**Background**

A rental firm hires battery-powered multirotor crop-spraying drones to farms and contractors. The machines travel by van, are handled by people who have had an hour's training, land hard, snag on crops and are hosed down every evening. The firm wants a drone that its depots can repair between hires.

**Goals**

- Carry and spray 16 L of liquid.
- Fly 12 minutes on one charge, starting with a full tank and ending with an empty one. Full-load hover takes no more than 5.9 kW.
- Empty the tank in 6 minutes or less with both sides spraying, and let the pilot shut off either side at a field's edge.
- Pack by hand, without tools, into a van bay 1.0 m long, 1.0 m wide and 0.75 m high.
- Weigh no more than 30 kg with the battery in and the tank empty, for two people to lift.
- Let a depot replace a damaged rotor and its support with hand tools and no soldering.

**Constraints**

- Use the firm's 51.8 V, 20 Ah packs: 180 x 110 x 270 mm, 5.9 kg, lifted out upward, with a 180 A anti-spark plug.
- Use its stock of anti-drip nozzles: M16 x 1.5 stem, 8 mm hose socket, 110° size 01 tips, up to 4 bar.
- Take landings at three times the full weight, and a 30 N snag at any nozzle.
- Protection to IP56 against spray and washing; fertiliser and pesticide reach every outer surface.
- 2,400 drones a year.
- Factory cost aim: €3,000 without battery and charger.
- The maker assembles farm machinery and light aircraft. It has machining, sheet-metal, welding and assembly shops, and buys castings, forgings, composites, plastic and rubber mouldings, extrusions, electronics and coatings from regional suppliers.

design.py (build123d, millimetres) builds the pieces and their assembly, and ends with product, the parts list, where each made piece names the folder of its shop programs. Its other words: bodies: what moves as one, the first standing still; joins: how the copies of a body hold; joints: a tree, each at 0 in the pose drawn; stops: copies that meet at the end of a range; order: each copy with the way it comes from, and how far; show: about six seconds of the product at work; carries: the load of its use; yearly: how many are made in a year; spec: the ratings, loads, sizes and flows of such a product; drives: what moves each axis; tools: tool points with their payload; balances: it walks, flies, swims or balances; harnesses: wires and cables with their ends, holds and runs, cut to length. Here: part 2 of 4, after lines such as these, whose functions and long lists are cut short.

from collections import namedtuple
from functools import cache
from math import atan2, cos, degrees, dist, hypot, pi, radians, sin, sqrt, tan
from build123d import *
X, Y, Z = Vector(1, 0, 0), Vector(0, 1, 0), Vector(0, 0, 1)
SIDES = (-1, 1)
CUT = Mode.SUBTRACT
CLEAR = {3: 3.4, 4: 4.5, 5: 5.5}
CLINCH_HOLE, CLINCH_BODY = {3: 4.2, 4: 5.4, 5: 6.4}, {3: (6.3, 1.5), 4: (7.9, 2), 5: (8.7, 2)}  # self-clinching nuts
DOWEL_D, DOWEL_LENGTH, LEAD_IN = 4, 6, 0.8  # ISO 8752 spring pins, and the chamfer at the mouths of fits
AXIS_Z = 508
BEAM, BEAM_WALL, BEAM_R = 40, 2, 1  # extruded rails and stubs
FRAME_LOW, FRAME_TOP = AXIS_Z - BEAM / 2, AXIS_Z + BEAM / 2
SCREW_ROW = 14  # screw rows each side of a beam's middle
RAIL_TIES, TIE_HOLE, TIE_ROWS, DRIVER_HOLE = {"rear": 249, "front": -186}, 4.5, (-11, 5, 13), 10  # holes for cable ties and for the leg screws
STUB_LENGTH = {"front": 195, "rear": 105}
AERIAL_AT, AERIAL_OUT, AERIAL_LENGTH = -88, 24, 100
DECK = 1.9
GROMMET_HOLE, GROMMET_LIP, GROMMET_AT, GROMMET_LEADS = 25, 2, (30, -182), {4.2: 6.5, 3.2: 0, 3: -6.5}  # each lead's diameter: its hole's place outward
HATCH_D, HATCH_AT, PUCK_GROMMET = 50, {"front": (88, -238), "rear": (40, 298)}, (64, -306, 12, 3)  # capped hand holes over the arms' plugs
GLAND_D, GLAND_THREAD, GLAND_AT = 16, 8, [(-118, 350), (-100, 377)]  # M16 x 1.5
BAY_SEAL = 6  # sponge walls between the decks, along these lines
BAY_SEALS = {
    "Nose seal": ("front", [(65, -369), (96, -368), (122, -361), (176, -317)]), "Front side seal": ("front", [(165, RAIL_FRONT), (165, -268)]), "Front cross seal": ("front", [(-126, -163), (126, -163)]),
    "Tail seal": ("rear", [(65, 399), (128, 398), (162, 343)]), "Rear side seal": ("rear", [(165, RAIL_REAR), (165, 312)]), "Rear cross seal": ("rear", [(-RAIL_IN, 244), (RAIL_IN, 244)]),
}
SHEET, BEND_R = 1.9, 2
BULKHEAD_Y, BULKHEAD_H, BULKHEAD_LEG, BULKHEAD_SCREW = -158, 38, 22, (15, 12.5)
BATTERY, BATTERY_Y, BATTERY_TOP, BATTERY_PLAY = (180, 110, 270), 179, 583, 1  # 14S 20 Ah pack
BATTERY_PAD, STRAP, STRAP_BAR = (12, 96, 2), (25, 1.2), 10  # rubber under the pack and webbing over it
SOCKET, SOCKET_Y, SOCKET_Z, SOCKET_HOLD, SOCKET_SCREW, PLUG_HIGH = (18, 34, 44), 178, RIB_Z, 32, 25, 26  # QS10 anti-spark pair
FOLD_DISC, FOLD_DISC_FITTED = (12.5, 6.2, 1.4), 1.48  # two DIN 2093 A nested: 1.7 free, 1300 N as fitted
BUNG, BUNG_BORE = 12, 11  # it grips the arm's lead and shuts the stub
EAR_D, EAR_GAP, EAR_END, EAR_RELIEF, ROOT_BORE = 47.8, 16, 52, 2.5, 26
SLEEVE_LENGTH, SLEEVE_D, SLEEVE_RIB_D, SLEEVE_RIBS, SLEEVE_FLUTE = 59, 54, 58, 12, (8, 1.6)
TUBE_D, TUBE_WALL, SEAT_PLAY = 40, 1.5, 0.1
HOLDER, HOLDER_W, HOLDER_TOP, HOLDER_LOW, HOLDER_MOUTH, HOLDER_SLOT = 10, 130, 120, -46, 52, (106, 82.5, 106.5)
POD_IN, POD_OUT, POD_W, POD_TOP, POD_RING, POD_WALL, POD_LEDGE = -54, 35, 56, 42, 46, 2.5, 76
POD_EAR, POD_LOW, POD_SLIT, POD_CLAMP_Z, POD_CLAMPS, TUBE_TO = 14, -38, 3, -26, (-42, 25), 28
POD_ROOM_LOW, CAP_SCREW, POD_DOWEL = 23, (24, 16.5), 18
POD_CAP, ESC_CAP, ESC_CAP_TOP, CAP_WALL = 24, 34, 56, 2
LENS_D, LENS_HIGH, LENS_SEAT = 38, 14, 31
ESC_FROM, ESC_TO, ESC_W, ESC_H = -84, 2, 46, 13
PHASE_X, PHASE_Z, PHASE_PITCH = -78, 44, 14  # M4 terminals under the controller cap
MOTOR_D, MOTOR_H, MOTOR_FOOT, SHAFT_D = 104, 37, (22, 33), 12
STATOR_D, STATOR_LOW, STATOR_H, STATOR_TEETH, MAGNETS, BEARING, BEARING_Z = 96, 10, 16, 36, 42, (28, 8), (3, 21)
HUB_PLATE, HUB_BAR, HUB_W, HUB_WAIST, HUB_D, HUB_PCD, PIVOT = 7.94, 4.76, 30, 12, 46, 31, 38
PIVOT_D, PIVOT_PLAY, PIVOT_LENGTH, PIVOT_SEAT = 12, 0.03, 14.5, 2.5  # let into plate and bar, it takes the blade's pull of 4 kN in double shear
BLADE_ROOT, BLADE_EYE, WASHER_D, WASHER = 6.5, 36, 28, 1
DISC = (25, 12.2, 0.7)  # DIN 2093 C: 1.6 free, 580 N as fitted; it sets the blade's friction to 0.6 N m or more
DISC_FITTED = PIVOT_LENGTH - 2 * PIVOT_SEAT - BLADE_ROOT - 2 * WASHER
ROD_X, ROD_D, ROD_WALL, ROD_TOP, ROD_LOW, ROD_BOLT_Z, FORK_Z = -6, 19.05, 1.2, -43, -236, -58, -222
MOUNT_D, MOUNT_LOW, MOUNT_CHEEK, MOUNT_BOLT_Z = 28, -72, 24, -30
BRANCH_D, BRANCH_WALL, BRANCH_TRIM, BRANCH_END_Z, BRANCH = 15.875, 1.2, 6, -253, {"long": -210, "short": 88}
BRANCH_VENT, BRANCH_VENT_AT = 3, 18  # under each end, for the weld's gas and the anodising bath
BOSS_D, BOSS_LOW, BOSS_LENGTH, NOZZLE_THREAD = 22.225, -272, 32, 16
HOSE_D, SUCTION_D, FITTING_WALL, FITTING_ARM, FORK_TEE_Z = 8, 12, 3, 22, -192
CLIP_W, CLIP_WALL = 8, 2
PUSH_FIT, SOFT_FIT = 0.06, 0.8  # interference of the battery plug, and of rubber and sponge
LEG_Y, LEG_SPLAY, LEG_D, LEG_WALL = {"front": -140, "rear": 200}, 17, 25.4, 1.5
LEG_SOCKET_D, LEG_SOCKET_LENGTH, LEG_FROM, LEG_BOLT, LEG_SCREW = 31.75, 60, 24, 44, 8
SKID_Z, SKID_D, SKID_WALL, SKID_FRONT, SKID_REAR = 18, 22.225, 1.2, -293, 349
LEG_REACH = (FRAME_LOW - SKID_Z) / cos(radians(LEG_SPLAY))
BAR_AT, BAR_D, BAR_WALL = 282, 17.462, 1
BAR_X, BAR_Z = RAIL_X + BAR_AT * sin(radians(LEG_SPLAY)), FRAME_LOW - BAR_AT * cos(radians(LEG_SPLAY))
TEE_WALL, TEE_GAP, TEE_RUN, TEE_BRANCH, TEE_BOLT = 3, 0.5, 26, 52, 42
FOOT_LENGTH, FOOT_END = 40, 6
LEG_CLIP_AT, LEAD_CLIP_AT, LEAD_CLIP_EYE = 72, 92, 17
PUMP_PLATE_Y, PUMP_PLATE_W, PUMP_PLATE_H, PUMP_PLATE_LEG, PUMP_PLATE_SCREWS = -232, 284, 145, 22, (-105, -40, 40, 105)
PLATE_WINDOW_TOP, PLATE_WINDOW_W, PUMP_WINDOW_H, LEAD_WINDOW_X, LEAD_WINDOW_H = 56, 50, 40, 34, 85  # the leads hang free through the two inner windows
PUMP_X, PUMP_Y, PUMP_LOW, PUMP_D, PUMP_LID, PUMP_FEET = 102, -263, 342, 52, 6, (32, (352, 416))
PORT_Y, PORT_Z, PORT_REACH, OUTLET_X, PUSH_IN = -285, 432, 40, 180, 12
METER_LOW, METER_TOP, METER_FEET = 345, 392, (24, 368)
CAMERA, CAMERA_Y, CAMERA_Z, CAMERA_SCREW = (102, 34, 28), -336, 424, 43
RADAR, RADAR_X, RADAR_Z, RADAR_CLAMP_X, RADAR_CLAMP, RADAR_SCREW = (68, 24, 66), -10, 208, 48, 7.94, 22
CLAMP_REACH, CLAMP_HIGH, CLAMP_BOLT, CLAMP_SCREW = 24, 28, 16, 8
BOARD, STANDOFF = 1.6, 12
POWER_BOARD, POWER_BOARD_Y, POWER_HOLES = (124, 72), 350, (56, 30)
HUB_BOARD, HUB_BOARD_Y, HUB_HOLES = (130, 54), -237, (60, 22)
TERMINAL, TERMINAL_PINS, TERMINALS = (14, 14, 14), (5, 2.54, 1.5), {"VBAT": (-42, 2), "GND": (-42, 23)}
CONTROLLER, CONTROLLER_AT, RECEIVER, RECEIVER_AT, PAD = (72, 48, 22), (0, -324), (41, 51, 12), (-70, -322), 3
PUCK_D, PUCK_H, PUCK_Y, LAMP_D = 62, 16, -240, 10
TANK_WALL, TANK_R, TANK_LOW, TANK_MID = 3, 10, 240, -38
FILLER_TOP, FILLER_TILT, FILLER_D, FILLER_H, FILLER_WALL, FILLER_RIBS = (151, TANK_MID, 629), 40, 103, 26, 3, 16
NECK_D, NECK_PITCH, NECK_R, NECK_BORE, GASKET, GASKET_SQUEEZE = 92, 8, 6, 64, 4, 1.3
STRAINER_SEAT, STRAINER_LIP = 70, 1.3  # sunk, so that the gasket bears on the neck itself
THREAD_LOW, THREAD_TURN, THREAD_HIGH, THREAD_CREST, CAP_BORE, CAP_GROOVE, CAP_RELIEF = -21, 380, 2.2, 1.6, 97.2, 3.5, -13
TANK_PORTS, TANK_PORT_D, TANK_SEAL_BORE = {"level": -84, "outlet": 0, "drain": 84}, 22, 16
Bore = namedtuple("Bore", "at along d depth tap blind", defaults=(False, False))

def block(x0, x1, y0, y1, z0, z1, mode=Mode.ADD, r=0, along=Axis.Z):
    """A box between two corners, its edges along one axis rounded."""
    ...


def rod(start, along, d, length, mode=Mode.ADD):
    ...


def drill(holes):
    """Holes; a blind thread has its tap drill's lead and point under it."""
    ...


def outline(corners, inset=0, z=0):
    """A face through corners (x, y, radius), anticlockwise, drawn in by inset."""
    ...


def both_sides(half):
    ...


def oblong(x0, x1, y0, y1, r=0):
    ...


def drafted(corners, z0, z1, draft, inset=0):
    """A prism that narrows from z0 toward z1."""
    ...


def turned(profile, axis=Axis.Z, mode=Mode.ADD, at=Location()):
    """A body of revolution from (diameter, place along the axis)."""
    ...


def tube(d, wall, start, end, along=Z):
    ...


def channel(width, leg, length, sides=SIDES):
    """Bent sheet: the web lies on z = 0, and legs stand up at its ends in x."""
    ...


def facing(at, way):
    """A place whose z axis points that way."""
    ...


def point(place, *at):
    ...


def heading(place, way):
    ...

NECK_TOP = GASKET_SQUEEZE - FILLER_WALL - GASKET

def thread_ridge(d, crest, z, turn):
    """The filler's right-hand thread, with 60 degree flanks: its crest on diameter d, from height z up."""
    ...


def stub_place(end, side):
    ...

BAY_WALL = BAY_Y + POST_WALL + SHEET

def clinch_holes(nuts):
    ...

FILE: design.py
def make_blade_holder():
    """Foam: a slot for two blades, and a toothed hook round the lock sleeve, open toward +x."""
    (wide, low, high), w, lip = HOLDER_SLOT, HOLDER_W / 2, HOLDER_MOUTH / 2
    with BuildPart() as part:
        with BuildSketch():
            add(outline([(w, lip + 4, 2), (w, HOLDER_TOP, 14), (-w, HOLDER_TOP, 14), (-w, 10, 6), (16 - w, HOLDER_LOW, 5), (20, HOLDER_LOW, 5), (20, -lip, 3), (0, -lip), (0, lip), (32, lip)]))
            add(outline(oblong(-wide / 2, wide / 2, low, high, 6)), mode=CUT)
            Circle(SLEEVE_RIB_D / 2 - 0.5, mode=CUT)
            with PolarLocations(SLEEVE_RIB_D / 2, 3, 90, 135):
                SlotOverall(20, 8, mode=CUT)
        extrude(amount=HOLDER)
    return part.part


# Pods and hubs

def pod_section(bridge=0):
    w = POD_W / 2
    with BuildSketch() as section:
        Circle(POD_RING / 2)
        add(outline(both_sides([(w, 12, 2), (w, POD_TOP - POD_WALL, 0.5), (POD_LEDGE / 2, POD_TOP - POD_WALL, 0.5), (POD_LEDGE / 2, POD_TOP, 0.5)])))
        add(outline(oblong(-POD_EAR / 2, POD_EAR / 2, POD_LOW - bridge, 0, bridge / 2)))
        Circle((TUBE_D + SEAT_PLAY) / 2, mode=CUT)
        add(outline(oblong(-POD_SLIT / 2, POD_SLIT / 2, POD_LOW - 0.2, 0)), mode=CUT)
        add(outline(oblong(POD_WALL - w, w - POD_WALL, POD_ROOM_LOW, POD_TOP - POD_WALL, 1)), mode=CUT)
    return section.sketch


def pod_holes():
    ear = (POD_EAR - POD_SLIT) / 2
    holes = [Bore((s * MOTOR_FOOT[0], t * MOTOR_FOOT[1], POD_TOP), -Z, CLEAR[4], POD_WALL) for s in SIDES for t in SIDES]
    holes += [*[Bore((POD_DOWEL, s * POD_RING / 2, 0), Y * -s, DOWEL_D, DOWEL_LENGTH) for s in SIDES], Bore((ROD_X, POD_EAR / 2, MOUNT_BOLT_Z), -Y, CLEAR[4], POD_EAR)]
    for x in POD_CLAMPS:
        holes += [Bore((x, POD_EAR / 2, POD_CLAMP_Z), -Y, CLEAR[4], ear), Bore((x, -POD_EAR / 2, POD_CLAMP_Z), Y, 4, ear, True)]
    return holes + [Bore((x, s * CAP_SCREW[0], CAP_SCREW[1]), X * way, 3, 7, True, True) for x, way in ((POD_IN, 1), (POD_OUT, -1)) for s in SIDES]


def make_motor_pod():
    """A slit clamp for the tube, under a duct for the speed controller and the motor's table."""
    with BuildPart() as part:
        extrude(Plane.YZ.offset(POD_IN) * pod_section(), POD_OUT - POD_IN)
        turned([(0, POD_IN), (TUBE_D + SEAT_PLAY + 2 * LEAD_IN, POD_IN), (TUBE_D + SEAT_PLAY, POD_IN + LEAD_IN), (0, POD_IN + LEAD_IN)], Axis.X, CUT)
        drill(pod_holes())
    return part.part


CAP_LOW, CAP_DRAFT = POD_ROOM_LOW - POD_WALL, 1
POD_CAP_PLAN = both_sides([(POD_RING / 2, -POD_RING / 2, 22), (POD_RING / 2, 6, 10), (19.5, 12, 4), (19.5, CAP_LOW, 1), (POD_W / 2, CAP_LOW, 3), (POD_W / 2, POD_TOP, 3)])


def cap_ears():
    for s in SIDES:
        add(drafted(oblong(*sorted((s * 18.5, s * (POD_W / 2 - 0.3))), 12, CAP_LOW + 1.5, 1), 0, CAP_WALL, CAP_DRAFT))
        rod((s * CAP_SCREW[0], CAP_SCREW[1], 0), Z, CLEAR[3], CAP_WALL, CUT)


def pod_cap_rooms():
    return [drafted(POD_CAP_PLAN, 0, POD_CAP - CAP_WALL, CAP_DRAFT, CAP_WALL)]


def make_pod_cap():
    """Closes the arm's end, turns the wires from the tube up to the controller, and carries the lamp."""
    with BuildPart() as part:
        add(drafted(POD_CAP_PLAN, 0, POD_CAP, CAP_DRAFT))
        cap_ears()
        rod((0, 0, POD_CAP), Z, LENS_D - 2 * CAP_WALL - 0.2, 2)
        add(pod_cap_rooms(), mode=CUT)
        turned([(0, POD_CAP - CAP_WALL), (LENS_SEAT, POD_CAP - CAP_WALL), (LENS_SEAT + 0.1, POD_CAP + 2), (0, POD_CAP + 2)], mode=CUT)
    return part.part


CONTROLLER_CAP_PLAN = oblong(-POD_W / 2, POD_W / 2, CAP_LOW, ESC_CAP_TOP, 3)


def controller_cap_rooms():
    return [drafted(CONTROLLER_CAP_PLAN, 0, ESC_CAP - CAP_WALL, CAP_DRAFT, CAP_WALL)]


def make_controller_cap():
    with BuildPart() as part:
        add(drafted(CONTROLLER_CAP_PLAN, 0, ESC_CAP, CAP_DRAFT))
        fillet(part.edges().group_by(Axis.Z)[-1], CAP_WALL)
        cap_ears()
        add(controller_cap_rooms(), mode=CUT)
    return part.part


LENS_ROOM = [(0, LENS_HIGH - CAP_WALL), (20, LENS_HIGH - CAP_WALL), (LENS_D - 2 * CAP_WALL - 0.3, 8), (LENS_D - 2 * CAP_WALL, 0)]


def make_lamp_lens():
    with BuildPart() as part:
        turned([(LENS_D, 0), (LENS_D - 0.4, 9), (21, LENS_HIGH), (0, LENS_HIGH), *LENS_ROOM])
        fillet(part.edges().filter_by(GeomType.CIRCLE).filter_by(lambda e: e.center().Z > 1), 4)
    return part.part


HUB_SCREWS = [(s * HUB_PCD / sqrt(8), t * HUB_PCD / sqrt(8)) for s in SIDES for t in SIDES]
HUB_END, HUB_R = PIVOT + WASHER_D / 2, HUB_W / 2 - 1


def hub_holes(thick, through):
    """The pivots' seats, and the screws' holes under them."""
    return [Bore((0, s * PIVOT, thick), -Z, d, deep) for d, deep in ((through, thick), (PIVOT_D, PIVOT_SEAT)) for s in SIDES]


def hub_plate_holes():
    return [*[Bore((*at, HUB_PLATE), -Z, CLEAR[4], HUB_PLATE) for at in HUB_SCREWS], *hub_holes(HUB_PLATE, CLINCH_HOLE[5]), Bore((0, 0, HUB_PLATE), -Z, SHAFT_D, HUB_PLATE)]


def make_hub_plate():
    with BuildPart() as part:
        extrude(outline(both_sides([(HUB_W / 2, -HUB_END, HUB_R), (HUB_D / 2, 0, 40), (HUB_W / 2, HUB_END, HUB_R)])), HUB_PLATE)
        drill(hub_plate_holes())
    return part.part


def hub_bar_holes():
    return hub_holes(HUB_BAR, CLEAR[5])


def make_hub_bar():
    """Drawn with its seats up. The waist lets a driver reach the hub's screws."""
    end = [(HUB_WAIST / 2, 17, 6), (HUB_W / 2, PIVOT - 10, 10), (HUB_W / 2, HUB_END, HUB_R)]
    with BuildPart() as part:
        extrude(outline(both_sides([*[(x, -y, r) for x, y, r in reversed(end)], *end])), HUB_BAR)
        drill(hub_bar_holes())
    return part.part


PIVOT_PROFILE = [(PIVOT_D - PIVOT_PLAY - edge, z) for edge, z in ((0.6, 0), (0, 0.3), (0, PIVOT_LENGTH - 0.3), (0.6, PIVOT_LENGTH))]


def make_blade_pivot():
    with BuildPart() as part:
        turned([(CLEAR[5], 0), *PIVOT_PROFILE, (CLEAR[5], PIVOT_LENGTH)])
    return part.part


# Spray forks

def rod_mount_holes():
    return [Bore((0, MOUNT_D / 2, z), -Y, CLEAR[4], MOUNT_D) for z in (MOUNT_BOLT_Z, ROD_BOLT_Z)]


MOUNT_TOP, MOUNT_BORE = MOUNT_BOLT_Z + 6, ROD_D - SOFT_FIT


def make_rod_mount():
    """Rubber, so that the fork gives when it strikes the crop."""
    with BuildPart() as part:
        block(-MOUNT_D / 2, MOUNT_D / 2, -MOUNT_CHEEK / 2, MOUNT_CHEEK / 2, MOUNT_LOW, MOUNT_TOP, r=9)
        block(-MOUNT_D, MOUNT_D, -POD_EAR / 2, POD_EAR / 2, POD_LOW, 0, CUT)
        rod((0, 0, ROD_TOP), -Z, MOUNT_BORE, ROD_TOP - MOUNT_LOW, CUT)
        drill(rod_mount_holes())
    return part.part


def drop_rod_holes():
    return [Bore((0, ROD_D / 2, ROD_BOLT_Z), -Y, CLEAR[4], ROD_D)]


def make_drop_rod():
    with BuildPart() as part:
        tube(ROD_D, ROD_WALL, ROD_LOW, ROD_TOP)
        drill(drop_rod_holes())
    return part.part


def branch_run(kind):
    """Length between the axes of rod and boss, and the slope."""
    return hypot(BRANCH[kind], FORK_Z - BRANCH_END_Z), degrees(atan2(FORK_Z - BRANCH_END_Z, abs(BRANCH[kind])))


def branch_saddles(kind):
    length, slope = branch_run(kind)
    upright = Z.rotate(Axis.Y, -slope)
    return [Bore(X * x + upright * ROD_D, -upright, d, 2 * ROD_D) for x, d in ((0, ROD_D), (length, BOSS_D))]


def branch_vents(kind):
    return [Bore((x, 0, -BRANCH_D / 2), Z, BRANCH_VENT, 2 * BRANCH_WALL) for x in (BRANCH_VENT_AT, branch_run(kind)[0] - BRANCH_VENT_AT)]


def branch(kind):
    with BuildPart() as part:
        tube(BRANCH_D, BRANCH_WALL, BRANCH_TRIM, branch_run(kind)[0] - BRANCH_TRIM, X)
        drill(branch_saddles(kind) + branch_vents(kind))
    return part.part


def make_long_branch():
    return branch("long")


def make_short_branch():
    return branch("short")


def nozzle_boss_holes():
    return [Bore((0, 0, 0), Z, NOZZLE_THREAD, BOSS_LENGTH, True)]


def make_nozzle_boss():
    with BuildPart() as part:
        rod((0, 0, 0), Z, BOSS_D, BOSS_LENGTH)
        drill(nozzle_boss_holes())
    return part.part


# Landing gear: a leg's z runs up its axis, from the rail's underside

PLUMB = Vector(sin(radians(LEG_SPLAY)), 0, cos(radians(LEG_SPLAY)))
LEG_TO, BAR_END = LEG_REACH - SKID_D / 2, BAR_X - 16


def leg_socket_holes():
    taps = [Bore((0, s * LEG_SCREW, 0), -PLUMB, 5, 12, True, True) for s in SIDES]
    return [Bore((0, 0, -LEG_SOCKET_LENGTH), Z, LEG_D + SEAT_PLAY, LEG_SOCKET_LENGTH - LEG_FROM), Bore((0, LEG_SOCKET_D / 2, -LEG_BOLT), -Y, CLEAR[4], LEG_SOCKET_D), *taps]


def make_leg_socket():
    with BuildPart() as part:
        rod((0, 0, -LEG_SOCKET_LENGTH), Z, LEG_SOCKET_D, 2 * LEG_SOCKET_LENGTH)
        split(bisect_by=Plane((0, 0, 0), z_dir=PLUMB), keep=Keep.BOTTOM)
        drill(leg_socket_holes())
        turned([(0, 0), (LEG_D + SEAT_PLAY + 2 * LEAD_IN, 0), (LEG_D + SEAT_PLAY, LEAD_IN), (0, LEAD_IN)], mode=CUT, at=Pos(0, 0, -LEG_SOCKET_LENGTH))
    return part.part


def leg_holes():
    return [Bore((0, LEG_D / 2, -at), -Y, CLEAR[4], LEG_D) for at in (LEG_BOLT, BAR_AT)] + [Bore((LEG_D / 2, 0, TEE_BOLT - LEG_REACH), -X, CLEAR[4], LEG_D)]


def make_leg():
    with BuildPart() as part:
        tube(LEG_D, LEG_WALL, -LEG_TO, -LEG_FROM)
        drill(leg_holes())
    return part.part


def crossbar_holes():
    return [Bore((s * (BAR_X - TEE_BOLT), BAR_D / 2, 0), -Y, CLEAR[4], BAR_D) for s in SIDES]


def make_crossbar():
    with BuildPart() as part:
        tube(BAR_D, BAR_WALL, -BAR_END, BAR_END, X)
        drill(crossbar_holes())
    return part.part


def skid_holes():
    return [Bore((SKID_D / 2, y, 0), -X, CLEAR[4], SKID_D) for y in LEG_Y.values()]


def make_skid():
    with BuildPart() as part:
        tube(SKID_D, SKID_WALL, SKID_FRONT, SKID_REAR, Y)
        drill(skid_holes())
    return part.part


FOOT_BORE = SKID_D - SOFT_FIT


def make_skid_foot():
    with BuildPart() as part:
        turned([(0, 0), (SKID_D + 5, 0), (SKID_D + 6, 14), (2 * SKID_Z, 26), (2 * SKID_Z, FOOT_LENGTH), (0, FOOT_LENGTH)])
        fillet(part.edges().filter_by(GeomType.CIRCLE).sort_by(Axis.Z)[-1], 6)
        rod((0, 0, 0), Z, FOOT_BORE, FOOT_LENGTH - FOOT_END, CUT)
    return part.part


TEES = {"skid": (SKID_D, LEG_D, 90), "wide": (LEG_D, BAR_D, 90 + LEG_SPLAY), "narrow": (LEG_D, BAR_D, 90 - LEG_SPLAY)}  # run, branch, angle between


def tee_pad(kind):
    return max(TEES[kind][:2]) / 2 + TEE_WALL + 0.3


def tee_bosses(kind):
    return [Rot(0, 0, TEES[kind][2]) * Pos(x, 0) for x in (0, TEE_BOLT)]


def tee_half(kind):
    """Half a tee clamp, split on z = 0; the run lies along x."""
    run_d, branch_d, angle = TEES[kind]
    way = Rot(0, 0, angle)
    with BuildPart() as part:
        for place, d, start, end in ((Location(), run_d, -TEE_RUN, TEE_RUN), (way, branch_d, 0, TEE_BRANCH)):
            barrel = Solid.make_cylinder(d / 2 + TEE_WALL, end - start + 2, Plane.YZ.offset(start - 1))
            add(place * (barrel & drafted(oblong(start, end, -d, d), TEE_GAP / 2, d, 2)))
        for boss in tee_bosses(kind):
            turned([(0, TEE_WALL), (11, TEE_WALL), (10, tee_pad(kind)), (0, tee_pad(kind))], at=boss)
            turned([(0, TEE_WALL), (CLEAR[4] - 0.3, TEE_WALL), (CLEAR[4] + 0.1, tee_pad(kind)), (0, tee_pad(kind))], mode=CUT, at=boss)
        rod(X * -TEE_BRANCH, X, run_d, 2 * TEE_BRANCH, CUT)
        rod(point(way, TEE_WALL + 3, 0, 0), heading(way, X), branch_d, TEE_BRANCH, CUT)
    return part.part


def make_skid_tee():
    return tee_half("skid")


def make_wide_tee():
    return tee_half("wide")


def make_narrow_tee():
    return tee_half("narrow")


# Under the nose

HANG_Z = FRAME_LOW - DECK
PUMP_PLATE = Plane((0, PUMP_PLATE_Y + SHEET, HANG_Z - PUMP_PLATE_H / 2), x_dir=Z, z_dir=-Y).location
PUMP_SCREWS = [(side * PUMP_X + s * PUMP_FEET[0], z) for side in SIDES for s in SIDES for z in PUMP_FEET[1]]
METER_SCREWS = [(s * METER_FEET[0], METER_FEET[1]) for s in SIDES]
FOOT_PLATE = 4


def pump_plate_nuts():
    top = [Bore((PUMP_PLATE_H / 2, x, BULKHEAD_SCREW[0]), -X, 4, SHEET) for x in PUMP_PLATE_SCREWS]
    return top + [Bore((z - PUMP_PLATE.position.Z, x, SHEET), -Z, 3, SHEET) for x, z in PUMP_SCREWS + METER_SCREWS]


def make_pump_plate():
    with BuildPart() as part:
        channel(PUMP_PLATE_H, PUMP_PLATE_LEG, PUMP_PLATE_W, (1,))
        with BuildSketch():
            with Locations(*[(-28, s * PUMP_X) for s in SIDES]):
                RectangleRounded(60, 44, 8)
            for x, high in ((PUMP_X, PUMP_WINDOW_H), (LEAD_WINDOW_X, LEAD_WINDOW_H)):
                with Locations(*[(PLATE_WINDOW_TOP - high / 2, s * x) for s in SIDES]):
                    RectangleRounded(high, PLATE_WINDOW_W, 8)
        extrude(amount=SHEET, mode=CUT)
        drill(clinch_holes(pump_plate_nuts()))
    return part.part


def camera_bracket_nuts():
    return [Bore((s * CAMERA_SCREW, 0, 0), Z, 4, SHEET) for s in SIDES]


def make_camera_bracket():
    wide, drop = CAMERA[0] + 2 * SHEET, HANG_Z - CAMERA_Z
    with BuildPart() as part:
        channel(wide, drop + 8, 24)
        with BuildSketch(Plane.YZ):
            with Locations((0, drop / 2)):
                SlotOverall(36, 10, rotation=90)
        extrude(amount=wide, both=True, mode=CUT)
        drill([*clinch_holes(camera_bracket_nuts()), Bore((-wide / 2, 0, drop), X, CLEAR[3], wide)])
    return part.part


def radar_clamp_holes():
    jaw = (CLAMP_HIGH - POD_SLIT) / 2
    bolt = [Bore((CLAMP_BOLT, CLAMP_HIGH / 2, RADAR_CLAMP / 2), -Y, CLEAR[3], jaw), Bore((CLAMP_BOLT, -CLAMP_HIGH / 2, RADAR_CLAMP / 2), Y, 3, jaw, True)]
    return bolt + [Bore((-CLAMP_REACH, s * CLAMP_SCREW, RADAR_CLAMP / 2), X, 3, 7, True, True) for s in SIDES]


def make_radar_clamp():
    with BuildPart() as part:
        with BuildSketch():
            add(outline([(-CLAMP_REACH, -CLAMP_HIGH / 2, 1), (CLAMP_BOLT + 6, -CLAMP_HIGH / 2, 3), (CLAMP_BOLT + 6, CLAMP_HIGH / 2, 3), (-CLAMP_REACH, CLAMP_HIGH / 2, 1)]))
            Circle((BAR_D + SEAT_PLAY) / 2, mode=CUT)
            Rectangle(CLAMP_REACH, POD_SLIT, align=(Align.MIN, Align.CENTER), mode=CUT)
        extrude(amount=RADAR_CLAMP)
        drill(radar_clamp_holes())
    return part.part


CLAMP_SCREWS = [(s * RADAR_CLAMP_X, BAR_Z + t * CLAMP_SCREW) for s in SIDES for t in SIDES]
RADAR_SCREWS = [(RADAR_X + s * RADAR_SCREW, RADAR_Z + t * RADAR_SCREW) for s in SIDES for t in SIDES]


def make_radar_plate():
    """Drawn about the crossbar's height; the spare holes take a second sensor."""
    wide = RADAR_CLAMP_X + 6
    spare = [(30, 194), (37, 194), (33, 185)]
    with BuildPart() as part:
        extrude(outline(both_sides([(43, -40, 4), (43, -16, 2), (wide, -16, 3), (wide, 24, 3)])), SHEET)
        drill([Bore((x, z - BAR_Z, 0), Z, CLEAR[3], SHEET) for x, z in CLAMP_SCREWS + RADAR_SCREWS + spare])
    return part.part


# Filler

CAP_CORE, VENT_D = CAP_BORE - 2 * THREAD_HIGH, 6
GROOVE_LOW = THREAD_LOW + (CAP_GROOVE - THREAD_CREST) / 2 + 0.1  # the lower flanks bear


def filler_room(d, draft=0):
    return [(0, -FILLER_WALL), (d - draft, -FILLER_WALL), (d, -FILLER_H), (0, -FILLER_H)]


def filler_moulding(room):
    with BuildPart() as part:
        turned([(FILLER_D, -FILLER_H), (FILLER_D - 1, 0), (0, 0), (0, -FILLER_H)])
        fillet(part.edges().filter_by(GeomType.CIRCLE).sort_by(Axis.Z)[-1], 2)
        with PolarLocations(FILLER_D / 2, FILLER_RIBS):
            add(drafted(oblong(-2, 3, -1.8, 1.8, 1.2), -FILLER_H, -3, 1))
        turned(room, mode=CUT)
        rod((0, 0, 0), -Z, VENT_D, FILLER_WALL, CUT)
    return part.part


def make_filler_cap():
    with BuildPart() as part:
        add(filler_moulding(filler_room(CAP_CORE)))
        rod((0, 0, CAP_RELIEF), Z, CAP_BORE + 0.2, NECK_TOP - CAP_RELIEF, CUT)
        for lead, turn in ((-2, 360), (-1, 360), (0, 360), (1, 110)):
            add(thread_ridge(CAP_BORE, CAP_GROOVE, GROOVE_LOW + lead * NECK_PITCH, turn), mode=CUT)
    return part.part


def make_cap_gasket():
    """Closed-cell EPDM sponge, soft enough to be squeezed by hand."""
    with BuildPart() as part:
        tube(CAP_CORE + SOFT_FIT, (CAP_CORE + SOFT_FIT - NECK_BORE) / 2, 0, GASKET)
    return part.part


# Boards

def circuit_board(size, holes, terminals=()):
    with BuildPart() as part:
        with BuildSketch():
            Rectangle(*size)
            with GridLocations(2 * holes[0], 2 * holes[1], 2, 2):
                Circle(1.6, mode=CUT)
            rows, pitch, d = TERMINAL_PINS
            for at in terminals:
                with Locations(at), GridLocations(pitch, pitch, rows, rows):
                    Circle(d / 2, mode=CUT)
        extrude(amount=BOARD)
    return part.part


def make_power_board():
    return circuit_board(POWER_BOARD, POWER_HOLES, TERMINALS.values())


def make_hub_board():
    return circuit_board(HUB_BOARD, HUB_HOLES)


# Bought: the 9616 outrunner, from its foot up

MOTOR_TAPS = [Bore((s * MOTOR_FOOT[0], t * MOTOR_FOOT[1], 0), Z, 4, 6.5, True) for s in SIDES for t in SIDES]
BELL_TAPS = [Bore((*at, MOTOR_H), -Z, 4, 7, True) for at in HUB_SCREWS]
STATOR_BORE, YOKE_D = 36, 74


def make_motor_base():
    (d, wide), (low, high) = BEARING, BEARING_Z
    with BuildPart() as part:
        turned([(0, 0), (88, 0), (MOTOR_D - 2, 5), (MOTOR_D - 2, 8), (STATOR_D, 8), (STATOR_D, 6.5), (STATOR_BORE + 6, 6.5), (STATOR_BORE + 6, STATOR_LOW), (STATOR_BORE, STATOR_LOW),
                (STATOR_BORE, high + wide), (d, high + wide), (d, high), (d - 4, high), (d - 4, low + wide), (d, low + wide), (d, 1), (0, 1)])
        block(POD_IN, -STATOR_BORE, -ESC_W / 2, ESC_W / 2, 0, 6.5)  # the potted outlet of its leads
        block(POD_IN, -MOTOR_D / 2 - 0.8, -POD_W / 2, POD_W / 2, 0, ESC_CAP_TOP - POD_TOP)  # the controller cap shuts against this flange
        drill(MOTOR_TAPS)
    return part.part


def stator_teeth():
    with BuildSketch(Plane.XY.offset(STATOR_LOW)) as teeth:
        with PolarLocations((STATOR_D + YOKE_D) / 4 - 0.5, STATOR_TEETH):
            Rectangle((STATOR_D - YOKE_D) / 2 + 1, 3.4)
    return teeth.sketch


def make_motor_stator():
    with BuildPart() as part:
        tube(STATOR_BORE + 6, 3, STATOR_LOW, STATOR_LOW + STATOR_H)
        tube(YOKE_D, 3, STATOR_LOW, STATOR_LOW + STATOR_H)
        with Locations((0, 0, STATOR_LOW + STATOR_H / 2)), PolarLocations((STATOR_BORE + YOKE_D) / 4, 6):
            Box(16, 3, STATOR_H)
        extrude(stator_teeth(), STATOR_H)
    return part.part


def make_motor_winding():
    with BuildPart() as part:
        tube(STATOR_D - 3, 9, STATOR_LOW - 2.5, STATOR_LOW + STATOR_H + 2.5)
        extrude(stator_teeth(), STATOR_H, mode=CUT)
    return part.part


def make_motor_bearing():
    with BuildPart() as part:
        tube(BEARING[0], (BEARING[0] - SHAFT_D) / 2, 0, BEARING[1])
    return part.part


def make_motor_magnets():
    with BuildPart() as part:
        tube(MOTOR_D - 3, 2, STATOR_LOW, STATOR_LOW + STATOR_H)
        with Locations((0, 0, STATOR_LOW + STATOR_H / 2)), PolarLocations(STATOR_D / 2, MAGNETS):
            Box(4, 1, STATOR_H, mode=CUT)
    return part.part


def make_motor_bell():
    seat = BEARING_Z[1] + BEARING[1]
    with BuildPart() as part:
        turned([(0, 1.5), (SHAFT_D + 4, 1.5), (SHAFT_D + 4, BEARING_Z[0]), (SHAFT_D, BEARING_Z[0]), (SHAFT_D, seat), (SHAFT_D + 4, seat), (SHAFT_D + 4, seat + 0.5), (HUB_D - 4, seat + 0.5), (HUB_D, 32.5),
                (MOTOR_D - 3, 29), (MOTOR_D - 3, 9), (MOTOR_D, 9), (MOTOR_D, 30), (MOTOR_D - 3, 31.5), (HUB_D + 2, 34.5), (HUB_D, MOTOR_H), (SHAFT_D - 0.1, MOTOR_H),
                (SHAFT_D - 0.1, MOTOR_H + 4), (SHAFT_D - 1, MOTOR_H + 4.5), (0, MOTOR_H + 4.5)])
        drill(BELL_TAPS)
    return part.part


def terminal_screw(at, d, lug):
    """A terminal's own screw, standing on a ring lug of that thickness."""
    turned([(0, 0), (d, 0), (d, lug), (1.8 * d, lug), (1.4 * d, lug + d / 2), (0, lug + d / 2)], at=Pos(*at))


def make_speed_controller():
    with BuildPart() as part:
        block(ESC_FROM, ESC_TO, -ESC_W / 2, ESC_W / 2, POD_ROOM_LOW, POD_ROOM_LOW + ESC_H, r=2, along=Axis.X)
        for k in (-1, 0, 1):
            rod((PHASE_X, k * PHASE_PITCH, PHASE_Z), -Z, 9, ESC_H)
            terminal_screw((PHASE_X, k * PHASE_PITCH, PHASE_Z), 4, 1)
    return part.part


def make_arm_lamp():
    with BuildPart() as part:
        turned([(0, 0), (LENS_SEAT - 0.05, 0), (LENS_SEAT - 0.05, 5), (14, 5), (10, 10), (0, 10)])
    return part.part


# Bought: spray system

HEAD_Y = PORT_Y - 14
HEAD_TAPS = [Bore((x, HEAD_Y, z), Y, 3, 9, True) for x, z in ((0, 440), (-17, 417), (17, 417), (-19, 398), (19, 398))]


def pump(side):
    """Brushless diaphragm pump: the motor hangs under the crankcase, and the valve head faces forward. The head is handed: its valves pass toward that side, as its arrow says."""
    r = PUMP_D / 2
    with BuildPart() as part:
        rod((0, PUMP_Y, PUMP_LOW + PUMP_LID), Z, PUMP_D, 50)
        block(-r - 1, r + 1, PUMP_Y - r - 1, PUMP_PLATE_Y - 2, 392, 448, r=6, along=Axis.Y)
        block(-r + 6, r - 6, PUMP_Y, PUMP_PLATE_Y - 2, PUMP_LOW + PUMP_LID, 394)
        block(-PUMP_FEET[0] - 6, PUMP_FEET[0] + 6, PUMP_PLATE_Y - FOOT_PLATE, PUMP_PLATE_Y, PUMP_FEET[1][0] - 7, PUMP_FEET[1][1] + 7, r=4, along=Axis.Y)
        extrude(Plane.XZ.offset(-HEAD_Y) * outline(both_sides([(24, 393, 5), (24, 424, 10), (12, 446, 8)])), -16)
        block(-11, 11, HEAD_Y - 4, HEAD_Y, 396, 410, r=5, along=Axis.Y)
        for s in SIDES:
            block(s * 3, s * 11, HEAD_Y - 3, HEAD_Y, 413, 434, r=3, along=Axis.Y)
        rod((-PORT_REACH, PORT_Y, PORT_Z), X, SUCTION_D + 2 * FITTING_WALL, 2 * PORT_REACH)
        arrow = [(-7, -1), (1, -1), (1, -3.5), (7, 0), (1, 3.5), (1, 1), (-7, 1)]
        extrude(Plane.XZ.offset(4 - HEAD_Y) * outline([(side * x, 403 + side * z) for x, z in arrow]), 0.6)
        drill([*[Bore((s * PORT_REACH, PORT_Y, PORT_Z), X * -s, SUCTION_D, PUSH_IN) for s in SIDES], *HEAD_TAPS])
        drill([Bore((s * PORT_REACH, PORT_Y, PORT_Z), X * -s, d, PORT_REACH) for s, d in ((-side, HOSE_D), (side, 6))])
        drill([Bore((s * PUMP_FEET[0], PUMP_PLATE_Y, z), -Y, CLEAR[3], FOOT_PLATE) for s in SIDES for z in PUMP_FEET[1]])
        turned([(0, 0), (38, 0), (38, 46), (8, 46), (8, 58), (26, 58), (26, 78), (0, 78)], mode=CUT, at=Pos(0, PUMP_Y, PUMP_LOW))
    return part.part


def make_left_pump():
    return pump(-1)


def make_right_pump():
    return pump(1)


def make_pump_end_shield():
    with BuildPart() as part:
        rod((0, 0, 0), Z, PUMP_D, PUMP_LID)
        fillet(part.edges().sort_by(Axis.Z)[0], 4)
        rod((0, 0, 2), Z, 8, PUMP_LID, CUT)
    return part.part


def make_pump_rotor():
    with BuildPart() as part:
        turned([(0, 2), (7.95, 2), (7.95, 7), (36, 7), (36, 45), (12, 45), (12, 46), (7.95, 46), (7.95, 76), (0, 76)])
        rod((1.5, 0, 63), Z, 19, 8)
    return part.part


def fitting(ports):
    """A push-in fitting: (way, hose diameter) for each port."""
    with BuildPart() as part:
        hub = max(d for _, d in ports) / 2 + FITTING_WALL + 0.5
        Box(2 * hub, 2 * hub, 2 * hub)
        fillet(part.edges(), hub / 2)
        for way, d in ports:
            wide = d + 2 * FITTING_WALL
            turned([(0, 0), (wide - 2, 0), (wide - 2, hub + 1), (wide, hub + 2), (wide, FITTING_ARM - 4), (d + 2, FITTING_ARM - 4), (d + 2, FITTING_ARM - 2), (wide, FITTING_ARM - 2), (wide, FITTING_ARM), (0, FITTING_ARM)], at=facing((0, 0, 0), way))
        for k, (way, d) in enumerate(ports):
            drill([Bore(way * FITTING_ARM, -way, d, PUSH_IN), Bore(way * FITTING_ARM, -way, d * 5 / 8 - 0.2 * k, FITTING_ARM + 2)])
    return part.part


def make_fork_tee():
    return fitting([(X, HOSE_D), (-X, HOSE_D), (Z, HOSE_D)])


def make_divider():
    return fitting([(X, SUCTION_D), (-X, SUCTION_D), (-Z, SUCTION_D)])


def make_side_tee():
    return fitting([(X, SUCTION_D), (-X, HOSE_D), (Y, HOSE_D)])


def make_elbow():
    return fitting([(X, SUCTION_D), (Y, SUCTION_D)])


LINK_FROM, TEE_BACK = FITTING_ARM - PUSH_IN, 60


def make_suction_link():
    with BuildPart() as part:
        tube(SUCTION_D, 2, LINK_FROM, PUMP_X - PORT_REACH + PUSH_IN)
    return part.part


def make_delivery_link():
    with BuildPart() as part:
        tube(SUCTION_D, 2, LINK_FROM, TEE_BACK - LINK_FROM)
    return part.part


METER_ELBOW_Z = METER_LOW - 10 - FITTING_ARM


def make_flow_meter():
    x, z = METER_FEET
    with BuildPart() as part:
        rod((0, PORT_Y - 16, z), Y, 38, 32)
        fillet(part.edges().sort_by(Axis.Y)[0], 3)
        block(-10, 10, PORT_Y, PUMP_PLATE_Y - 2, z - 7, z + 7)
        block(-x - 6, x + 6, PUMP_PLATE_Y - FOOT_PLATE, PUMP_PLATE_Y, z - 9, z + 9, r=4, along=Axis.Y)
        rod((0, PORT_Y, METER_LOW), Z, 20, METER_TOP - METER_LOW)
        rod((0, PORT_Y, METER_TOP), Z, SUCTION_D, PORT_Z - LINK_FROM - METER_TOP)
        drill([Bore((0, PORT_Y, METER_LOW), Z, HOSE_D, 100), *[Bore((x, PUMP_PLATE_Y, z), -Y, CLEAR[3], FOOT_PLATE) for x, z in METER_SCREWS]])
    return part.part


def hexagon(across, z0, z1, mode=Mode.ADD):
    with BuildSketch(Plane.XY.offset(z0)) as flats:
        RegularPolygon(across / 2, 6, major_radius=False)
    extrude(flats.sketch, z1 - z0, mode=mode)


def make_meter_union():
    with BuildPart() as part:
        hexagon(17, -9, 0)
        rod((0, 0, 0), -Z, SUCTION_D, METER_LOW - METER_ELBOW_Z - LINK_FROM)
        rod((0, 0, 0), -Z, HOSE_D, 40, CUT)
    return part.part


NOZZLE_INLET, TEE_D = BOSS_LENGTH + 4, HOSE_D + 2 * FITTING_WALL


def make_nozzle_stem():
    """Its push-in socket passes through the boss's thread, and the release collar stands above it."""
    collar = [(TEE_D, BOSS_LENGTH), (HOSE_D + 2, BOSS_LENGTH), (HOSE_D + 2, NOZZLE_INLET - 2), (TEE_D, NOZZLE_INLET - 2), (TEE_D, NOZZLE_INLET)]
    with BuildPart() as part:
        turned([(0, -20), (11, -20), (11, -4), (NOZZLE_THREAD, -4), (NOZZLE_THREAD, 14), (TEE_D, 14), *collar, (0, NOZZLE_INLET)])
        hexagon(18, -10, 0)
        Cylinder(2.5, 100, mode=CUT)
        rod((0, 0, NOZZLE_INLET), -Z, HOSE_D, PUSH_IN, CUT)
    return part.part


def make_nozzle_body():
    """With its anti-drip valve slanting up from the side."""
    valve = Pos(0, 0, -44) * Rot(0, -20, 0)
    with BuildPart() as part:
        turned([(0, -20), (18, -20), (18, -28), (27, -32), (27, -54), (22, -56), (22, -62), (0, -62)])
        turned([(0, 0), (20, 0), (20, 17), (29, 17), (29, 30), (20, 36), (0, 36)], Axis.X, at=valve)
        with Locations(valve * Plane.YZ.offset(23.5).location), PolarLocations(14.5, 6):
            Box(4, 3, 12)
        Cylinder(2.5, 200, mode=CUT)
    return part.part

def make_nozzle_cap():
    with BuildPart() as part:
        turned([(0, -62), (29, -62), (29, -74), (24, -78), (12, -78), (10, -85), (6, -87), (0, -87)])
        block(-20, 20, -2, 2, -77, -64, r=1.5)
        drill([Bore((0, 0, -62), -Z, 5, 20), Bore((0, 0, -62), -Z, 1, 30)])
    return part.part


def clip_reach(d, eye):
    """On an arm, the hose stands clear of the sleeve."""
    return (SLEEVE_RIB_D + eye) / 2 + CLIP_WALL if d == TUBE_D else (d + eye) / 2 + 2 * CLIP_WALL


def clip(d, eye, way=Z):
    """A nylon band round a tube, with an eye on its +x side for a hose that runs that way."""
    mouth = X * clip_reach(d, eye) - way * (CLIP_W / 2)
    with BuildPart() as part:
        block(0, clip_reach(d, eye), -3.5, 3.5, -3.5, 3.5)
        tube(d + 2 * CLIP_WALL, CLIP_WALL, -CLIP_W / 2, CLIP_W / 2)
        rod(mouth, way, eye + 2 * CLIP_WALL, CLIP_W)
        rod(mouth, way, eye, CLIP_W, CUT)
    return part.part


def make_arm_clip():
    return clip(TUBE_D, HOSE_D)


def make_leg_clip():
    return clip(LEG_D, HOSE_D, Y)


def make_lead_clip():
    return clip(LEG_D, LEAD_CLIP_EYE, Y)


def make_rod_clip():
    return clip(ROD_D, TEE_D)


def make_rod_plug():
    shank = ROD_D - 2 * ROD_WALL - SOFT_FIT
    barbs = [corner for z in (2, 5) for corner in ((shank, z), (shank + 2 * SOFT_FIT, z), (shank + 2 * SOFT_FIT, z + 1), (shank, z + 2.5))]
    with BuildPart() as part:
        turned([(0, -2), (ROD_D - 2, -2), (ROD_D, -1), (ROD_D, 0), (shank, 0), *barbs, (shank - 1, 9), (shank - 5, 9), (shank - 5, 0), (0, 0)])
    return part.part


def grommet(hole, bore, wall, lip=2.5):
    """Pushed in with its small, chamfered lip first."""
    with BuildPart() as part:
        turned([(bore, -GROMMET_LIP), (hole + 6, -GROMMET_LIP), (hole + 6, 0), (hole, 0), (hole, wall), (hole + lip, wall), (hole + lip - 2, wall + GROMMET_LIP), (bore, wall + GROMMET_LIP)])
    return part.part


def make_grommet():
    """Its diaphragm closes round three leads."""
    with BuildPart() as part:
        add(grommet(GROMMET_HOLE, 0, DECK))
        drill([Bore((x, 0, -GROMMET_LIP), Z, d, DECK + 2 * GROMMET_LIP) for d, x in GROMMET_LEADS.items()])
    return part.part


def make_puck_grommet():
    return grommet(*PUCK_GROMMET[2:], DECK)


def make_hatch_cap():
    with BuildPart() as part:
        add(grommet(HATCH_D, 0, DECK))
        rod((0, 0, 0), Z, HATCH_D - 6, DECK + GROMMET_LIP, CUT)
    return part.part


def make_rail_plug():
    with BuildPart() as part:
        turned([(0, 0), (DRIVER_HOLE, 0), (DRIVER_HOLE, -BEAM_WALL), (DRIVER_HOLE + SOFT_FIT, -BEAM_WALL), (DRIVER_HOLE - 1, -5), (0, -5)])
    return part.part


def make_wire_bung():
    with BuildPart() as part:
        tube(ROOT_BORE + SOFT_FIT, (ROOT_BORE + SOFT_FIT - BUNG_BORE) / 2, 0, BUNG)
    return part.part


def bay_seal(name):
    end, line = BAY_SEALS[name]
    with BuildPart() as part:
        with BuildSketch():
            with BuildLine():
                FilletPolyline(line, radius=2 * BAY_SEAL) if len(line) > 2 else Line(line)
            trace(line_width=BAY_SEAL)
        extrude(amount=BEAM / 2, both=True)
        add(Pos(0, 0, -AXIS_Z) * stub_place(end, 1) * drafted(oblong(-STUB_LENGTH[end], 0, -BEAM / 2, BEAM / 2), -BEAM, BEAM, 0), mode=CUT)
    return part.part


def make_cable_gland():
    """Its thread points up through the deck."""
    with BuildPart() as part:
        turned([(0, GLAND_THREAD), (GLAND_D, GLAND_THREAD), (GLAND_D, 0), (15, -1), (15, -17), (18.5, -17), (18.5, -20), (14, -25), (0, -25)])
        hexagon(19, -3.5, 0)
        hexagon(19, -18, -6)
        turned([(0, GLAND_THREAD), (11, GLAND_THREAD), (11, -14), (8.5, -14), (8.5, -25), (0, -25)], mode=CUT)
    return part.part


def make_gland_nut():
    with BuildPart() as part:
        hexagon(22, 0, 5)
        rod((0, 0, 0), Z, GLAND_D, 5, CUT)
    return part.part


def make_tank_seal():
    return grommet(TANK_PORT_D, TANK_SEAL_BORE - 1.2, TANK_WALL)


# The barbed shank and the flange of each fitting in a tank seal
SEAL_TOP = TANK_WALL + GROMMET_LIP
BARB_TOP = SEAL_TOP + 2
SHANK = [(TANK_SEAL_BORE - 2, BARB_TOP), (TANK_SEAL_BORE + 1, SEAL_TOP), (TANK_SEAL_BORE, SEAL_TOP), (TANK_SEAL_BORE, -GROMMET_LIP), (30, -GROMMET_LIP)]
SPOUT_AT, SPOUT_WAY, SPOUT = Vector(0, 0, -58), Vector(0, -cos(radians(35)), sin(radians(35))), 34


def make_outlet_valve():
    """Strainer bowl and stop cock, with a push-in socket for the suction hose."""
    with BuildPart() as part:
        turned([(0, BARB_TOP), *SHANK, (30, -8), (24, -10), (24, -68), (18, -74), (0, -74)])
        rod(SPOUT_AT, SPOUT_WAY, SUCTION_D + 2 * FITTING_WALL, SPOUT)
        rod((0, 0, -22), X, 12, 20)
        block(16, 32, -3, 3, -32, -10, r=2)
        drill([Bore((0, 0, BARB_TOP), -Z, 11, 72), Bore(SPOUT_AT, SPOUT_WAY, HOSE_D, SPOUT), Bore(SPOUT_AT + SPOUT_WAY * SPOUT, -SPOUT_WAY, SUCTION_D, PUSH_IN)])
    return part.part


def make_drain_plug():
    with BuildPart() as part:
        turned([(0, BARB_TOP), *SHANK, (30, -24), (0, -24)])
        block(-14, 14, -3, 3, -44, -24, r=2)
    return part.part


LEVEL_LOW = -36


def make_level_sensor():
    with BuildPart() as part:
        turned([(0, 44), (15, 44), (15, 24), (8, 24), (8, BARB_TOP), *SHANK, (30, -24), (12, -26), (9, LEVEL_LOW), (0, LEVEL_LOW)])
    return part.part


def make_inlet_strainer():
    with BuildPart() as part:
        turned([(STRAINER_SEAT - 0.6, 0), (STRAINER_SEAT - 0.6, STRAINER_LIP), (NECK_BORE - 4, STRAINER_LIP), (52, -39), (0, -39), (0, -40), (54, -40), (NECK_BORE - 2, 0)])
        with Locations((0, 0, -40)), GridLocations(8, 8, 5, 5):
            Box(3, 3, 4, mode=CUT)  # the mesh
    return part.part


def make_cap_vent():
    with BuildPart() as part:
        turned([(1.5, 2), (12, 2), (14, 0), (VENT_D, 0), (VENT_D, -FILLER_WALL), (VENT_D + 2, -FILLER_WALL), (4, -7), (1.5, -7)])
        block(4, 32, -2, 2, 0, 1.2)  # pull tab
        rod((32, 0, 0), Z, 10, 1.2)
    return part.part


# Bought: supply and electronics

LEAD_AT, LEAD_WAY = Vector(-BATTERY[0] / 2 + 2, 0, BATTERY[2] + 16), Vector(-1, 0, 1.4).normalized()


def handle_pins(mode=Mode.ADD):
    for s in SIDES:
        rod((s * 59, -12, BATTERY[2] + 4), Y, 2.5, 24, mode)


def make_battery():
    w, d, h = BATTERY
    with BuildPart() as part:
        block(-w / 2, w / 2, -d / 2, d / 2, 0, h, r=6)
        chamfer(part.edges().filter_by(Plane.XY), 3)
        for z in (16, h - 28):  # seams of foot and lid
            with BuildSketch(Plane.XY.offset(z)):
                Rectangle(w, d)
                RectangleRounded(w - 2, d - 2, 5, mode=CUT)
            extrude(amount=1, mode=CUT)
        for s in SIDES:
            block(-w / 2 + 24, w / 2 - 24, s * (d / 2 - 2), s * d, 24, h - 36, CUT, 6, Axis.Y)
        block(-52, 52, -22, 36, h - 6, h, CUT, 8)
        block(-32, 32, -47, -29, h - 1, h, CUT, 4)
        for x, across in ((22, 12), (-17, 3), (-22, 3), (-27, 3)):  # switch and charge lamps
            rod((x, -38, h - 1), Z, across, 0.8)
        for s in SIDES:
            for t in SIDES:
                block(s * 54, s * 76, t * 11.5, t * 30, h, h + 7, r=3)  # cheeks of the handle's anchors
        handle_pins()
        rod(LEAD_AT, -LEAD_WAY, 22, 32)
    return part.part


def make_battery_handle():
    with BuildPart() as part:
        with BuildSketch(Pos(0, 0, BATTERY[2]) * Plane.XZ.location):
            Ellipse(62, 32)
            Ellipse(57, 28, mode=CUT)
            split(bisect_by=Plane.XZ, keep=Keep.BOTTOM)
        extrude(amount=11, both=True)
        handle_pins(CUT)
    return part.part


def make_battery_strap():
    """Each half is looped round the bar between a cross member's slots; a cam buckle draws them together over the pack."""
    (wide, t), y, z, web = STRAP, BATTERY[1] / 2, BATTERY_TOP - AXIS_Z, BAY_WALL - SHEET
    inside = [(web - t, STRAP_BAR / 2), (y, z - 3), (y - 3, z)]
    outside = [(web, STRAP_BAR / 2), (y + t, z - 2.5), (y - 2.5, z + t)]
    with BuildPart() as part:
        extrude(Plane.YZ * outline(both_sides(outside) + both_sides(inside)[::-1]), wide / 2, both=True)
        for s in SIDES:
            block(-wide / 2, wide / 2, s * (web - t), s * (BAY_WALL + t), -STRAP_BAR / 2 - t, STRAP_BAR / 2 + t)
            block(-wide, wide, s * web, s * BAY_WALL, -STRAP_BAR / 2, STRAP_BAR / 2, CUT)
        block(-wide / 2 - 3, wide / 2 + 3, 22, 46, z, z + 8, r=3, along=Axis.X)
    return part.part


def make_battery_pad():
    return module(BATTERY_PAD, 2)


def make_power_terminal():
    with BuildPart() as part:
        add(module(TERMINAL, 0.5))
        terminal_screw((0, 0, TERMINAL[2]), 6, 2)
    return part.part


def make_battery_socket():
    """Its back lies on y = 0; two collars take the holder between them."""
    deep, wide, high = SOCKET
    with BuildPart() as part:
        block(-wide / 2, wide / 2, 0, deep, -high / 2, high / 2, r=2)
        for s in SIDES:
            block(-wide / 2 - 2, wide / 2 + 2, 0, deep + 2, s * SOCKET_HOLD / 2, s * high / 2, r=2)
        block(-wide / 2 + 2, wide / 2 - 2, 2, deep - 2, high / 2 - PUSH_IN, high / 2, CUT, 3)
    return part.part


def make_battery_plug():
    (deep, wide, high), wall = SOCKET, 2 - PUSH_FIT / 2
    with BuildPart() as part:
        add(drafted(oblong(-wide / 2 - 1, wide / 2 + 1, 0, deep + 1, 4), high / 2, high / 2 + PLUG_HIGH, 2))
        block(wall - wide / 2, wide / 2 - wall, wall, deep - wall, high / 2 - PUSH_IN, high / 2, r=3)
    return part.part


def module(size, r=4):
    with BuildPart() as part:
        block(-size[0] / 2, size[0] / 2, -size[1] / 2, size[1] / 2, 0, size[2], r=r)
    return part.part


def make_flight_controller():
    return module(CONTROLLER)


def make_receiver():
    return module(RECEIVER)


def make_damping_pad():
    return module((40, 40, PAD))


def make_satellite_puck():
    with BuildPart() as part:
        rod((0, 0, 0), Z, PUCK_D, PUCK_H)
        fillet(part.edges().sort_by(Axis.Z)[-1], 5)
    return part.part


AERIAL_TAPS = [Bore((0, s * SCREW_ROW, 0), -Z, 4, 6, True) for s in SIDES]


def make_aerial():
    with BuildPart() as part:
        turned([(0, 0), (9, 0), (8, -AERIAL_LENGTH + 2), (5, -AERIAL_LENGTH), (0, -AERIAL_LENGTH)], at=Pos(AERIAL_OUT, 0))
        block(0, AERIAL_OUT + 7, -7, 7, -6, 0, r=4)
        block(-7, 7, -BEAM / 2 + 1, BEAM / 2 - 1, -6, 0, r=4)
        drill(AERIAL_TAPS)
    return part.part


LAMP_LENGTH = 12


def make_status_lamp():
    with BuildPart() as part:
        turned([(0, -0.4), (LAMP_D, -0.4), (LAMP_D, SHEET), (LAMP_D + 6, SHEET), (LAMP_D + 6, LAMP_LENGTH), (0, LAMP_LENGTH)])
    return part.part


CAMERA_TAPS = [Bore((s * CAMERA[0] / 2, 0, 0), X * -s, 3, 7, True) for s in SIDES]
CAMERA_LAMP = (35, 19)


def make_camera():
    w, d, h = CAMERA
    with BuildPart() as part:
        block(-w / 2, w / 2, -d / 2, d / 2, -h / 2, h / 2, r=10, along=Axis.Y)
        add(drafted(oblong(-30, 30, -d / 2 + 1, d / 2 - 1), h / 2, h / 2 + 7, 35))
        rod((0, -d / 2, 0), -Y, 17, 6)
        drill([*CAMERA_TAPS, Bore((0, -d / 2 - 6, 0), Y, 11, 2), *[Bore((s * CAMERA_LAMP[0], -d / 2, 0), Y, CAMERA_LAMP[1], 3) for s in SIDES]])
    return part.part


def make_camera_lamp():
    with BuildPart() as part:
        turned([(0, -3), (CAMERA_LAMP[1], -3), (CAMERA_LAMP[1], 0.5), (10, 2.5), (0, 3)])
    return part.part


RADAR_TAPS = [Bore((s * RADAR_SCREW, 0, t * RADAR_SCREW), -Y, 3, 7, True) for s in SIDES for t in SIDES]
RADAR_GLAND = Vector(0, -RADAR[1] / 2, -RADAR[2] / 2 - 14)


def make_radar():
    w, d, h = RADAR
    with BuildPart() as part:
        block(-w / 2, w / 2, -d, 0, -h / 2, h / 2, r=9, along=Axis.Y)
        fillet(part.edges().group_by(Axis.Y)[0], 3)
        rod(RADAR_GLAND, Z, 11, 16)
        drill(RADAR_TAPS)
    return part.part


# Standard parts

def screw(standard, d, length):
    head, high, key = {"ISO4762": {3: (5.5, 3, 2.5), 4: (7, 4, 3), 5: (8.5, 5, 4)}, "ISO7380": {3: (5.7, 1.65, 2), 4: (7.6, 2.2, 2.5)}, "ISO10642": {3: (6.7, 0, 2)}}[standard][d]
    top = {"ISO4762": [(d, 0), (head, 0), (head, 0.9 * high), (0.9 * head, high)], "ISO7380": [(d, 0), (head, 0), (head, 0.15 * high), (0.8 * head, 0.65 * high), (0.45 * head, high)],
           "ISO10642": [(d, (d - head) / 2), (head, 0)]}[standard]
    with BuildPart() as part:
        turned([(0, -length), (d, -length), *top, (0, high)])
        hexagon(key, high - 0.4 * d, high, CUT)
    return part.part


def lock_nut(d):
    across, flats, high = {4: (7, 3.2, 5)}[d]
    with BuildPart() as part:
        hexagon(across, 0, flats)
        tube(across - 0.4, (across - 0.4 - d) / 2, 0, high)
    return part.part


def clinch_nut(d):
    wide, high = CLINCH_BODY[d]
    with BuildPart() as part:
        turned([(d, -0.9), (CLINCH_HOLE[d], -0.9), (CLINCH_HOLE[d], 0), (wide, 0), (wide, high), (d, high)])
    return part.part


def make_small_clinch_nut():
    return clinch_nut(3)


def make_clinch_nut():
    return clinch_nut(4)


def make_pivot_nut():
    return clinch_nut(5)


def disc_spring(outside, bore, thick, fitted):
    """As fitted, with its outer rim on z = 0."""
    land = (outside - bore) / 10
    with BuildPart() as part:
        turned([(outside, 0), (outside - land, 0), (bore, fitted - thick), (bore, fitted), (bore + land, fitted), (outside, thick)])
    return part.part


def make_blade_spring():
    return disc_spring(*DISC, DISC_FITTED)


def make_fold_spring():
    return disc_spring(*FOLD_DISC, FOLD_DISC_FITTED)


def washer(outside, bore, thick):
    with BuildPart() as part:
        tube(outside, (outside - bore) / 2, 0, thick)
    return part.part


def make_blade_washer():
    return washer(WASHER_D, DISC[1], WASHER)
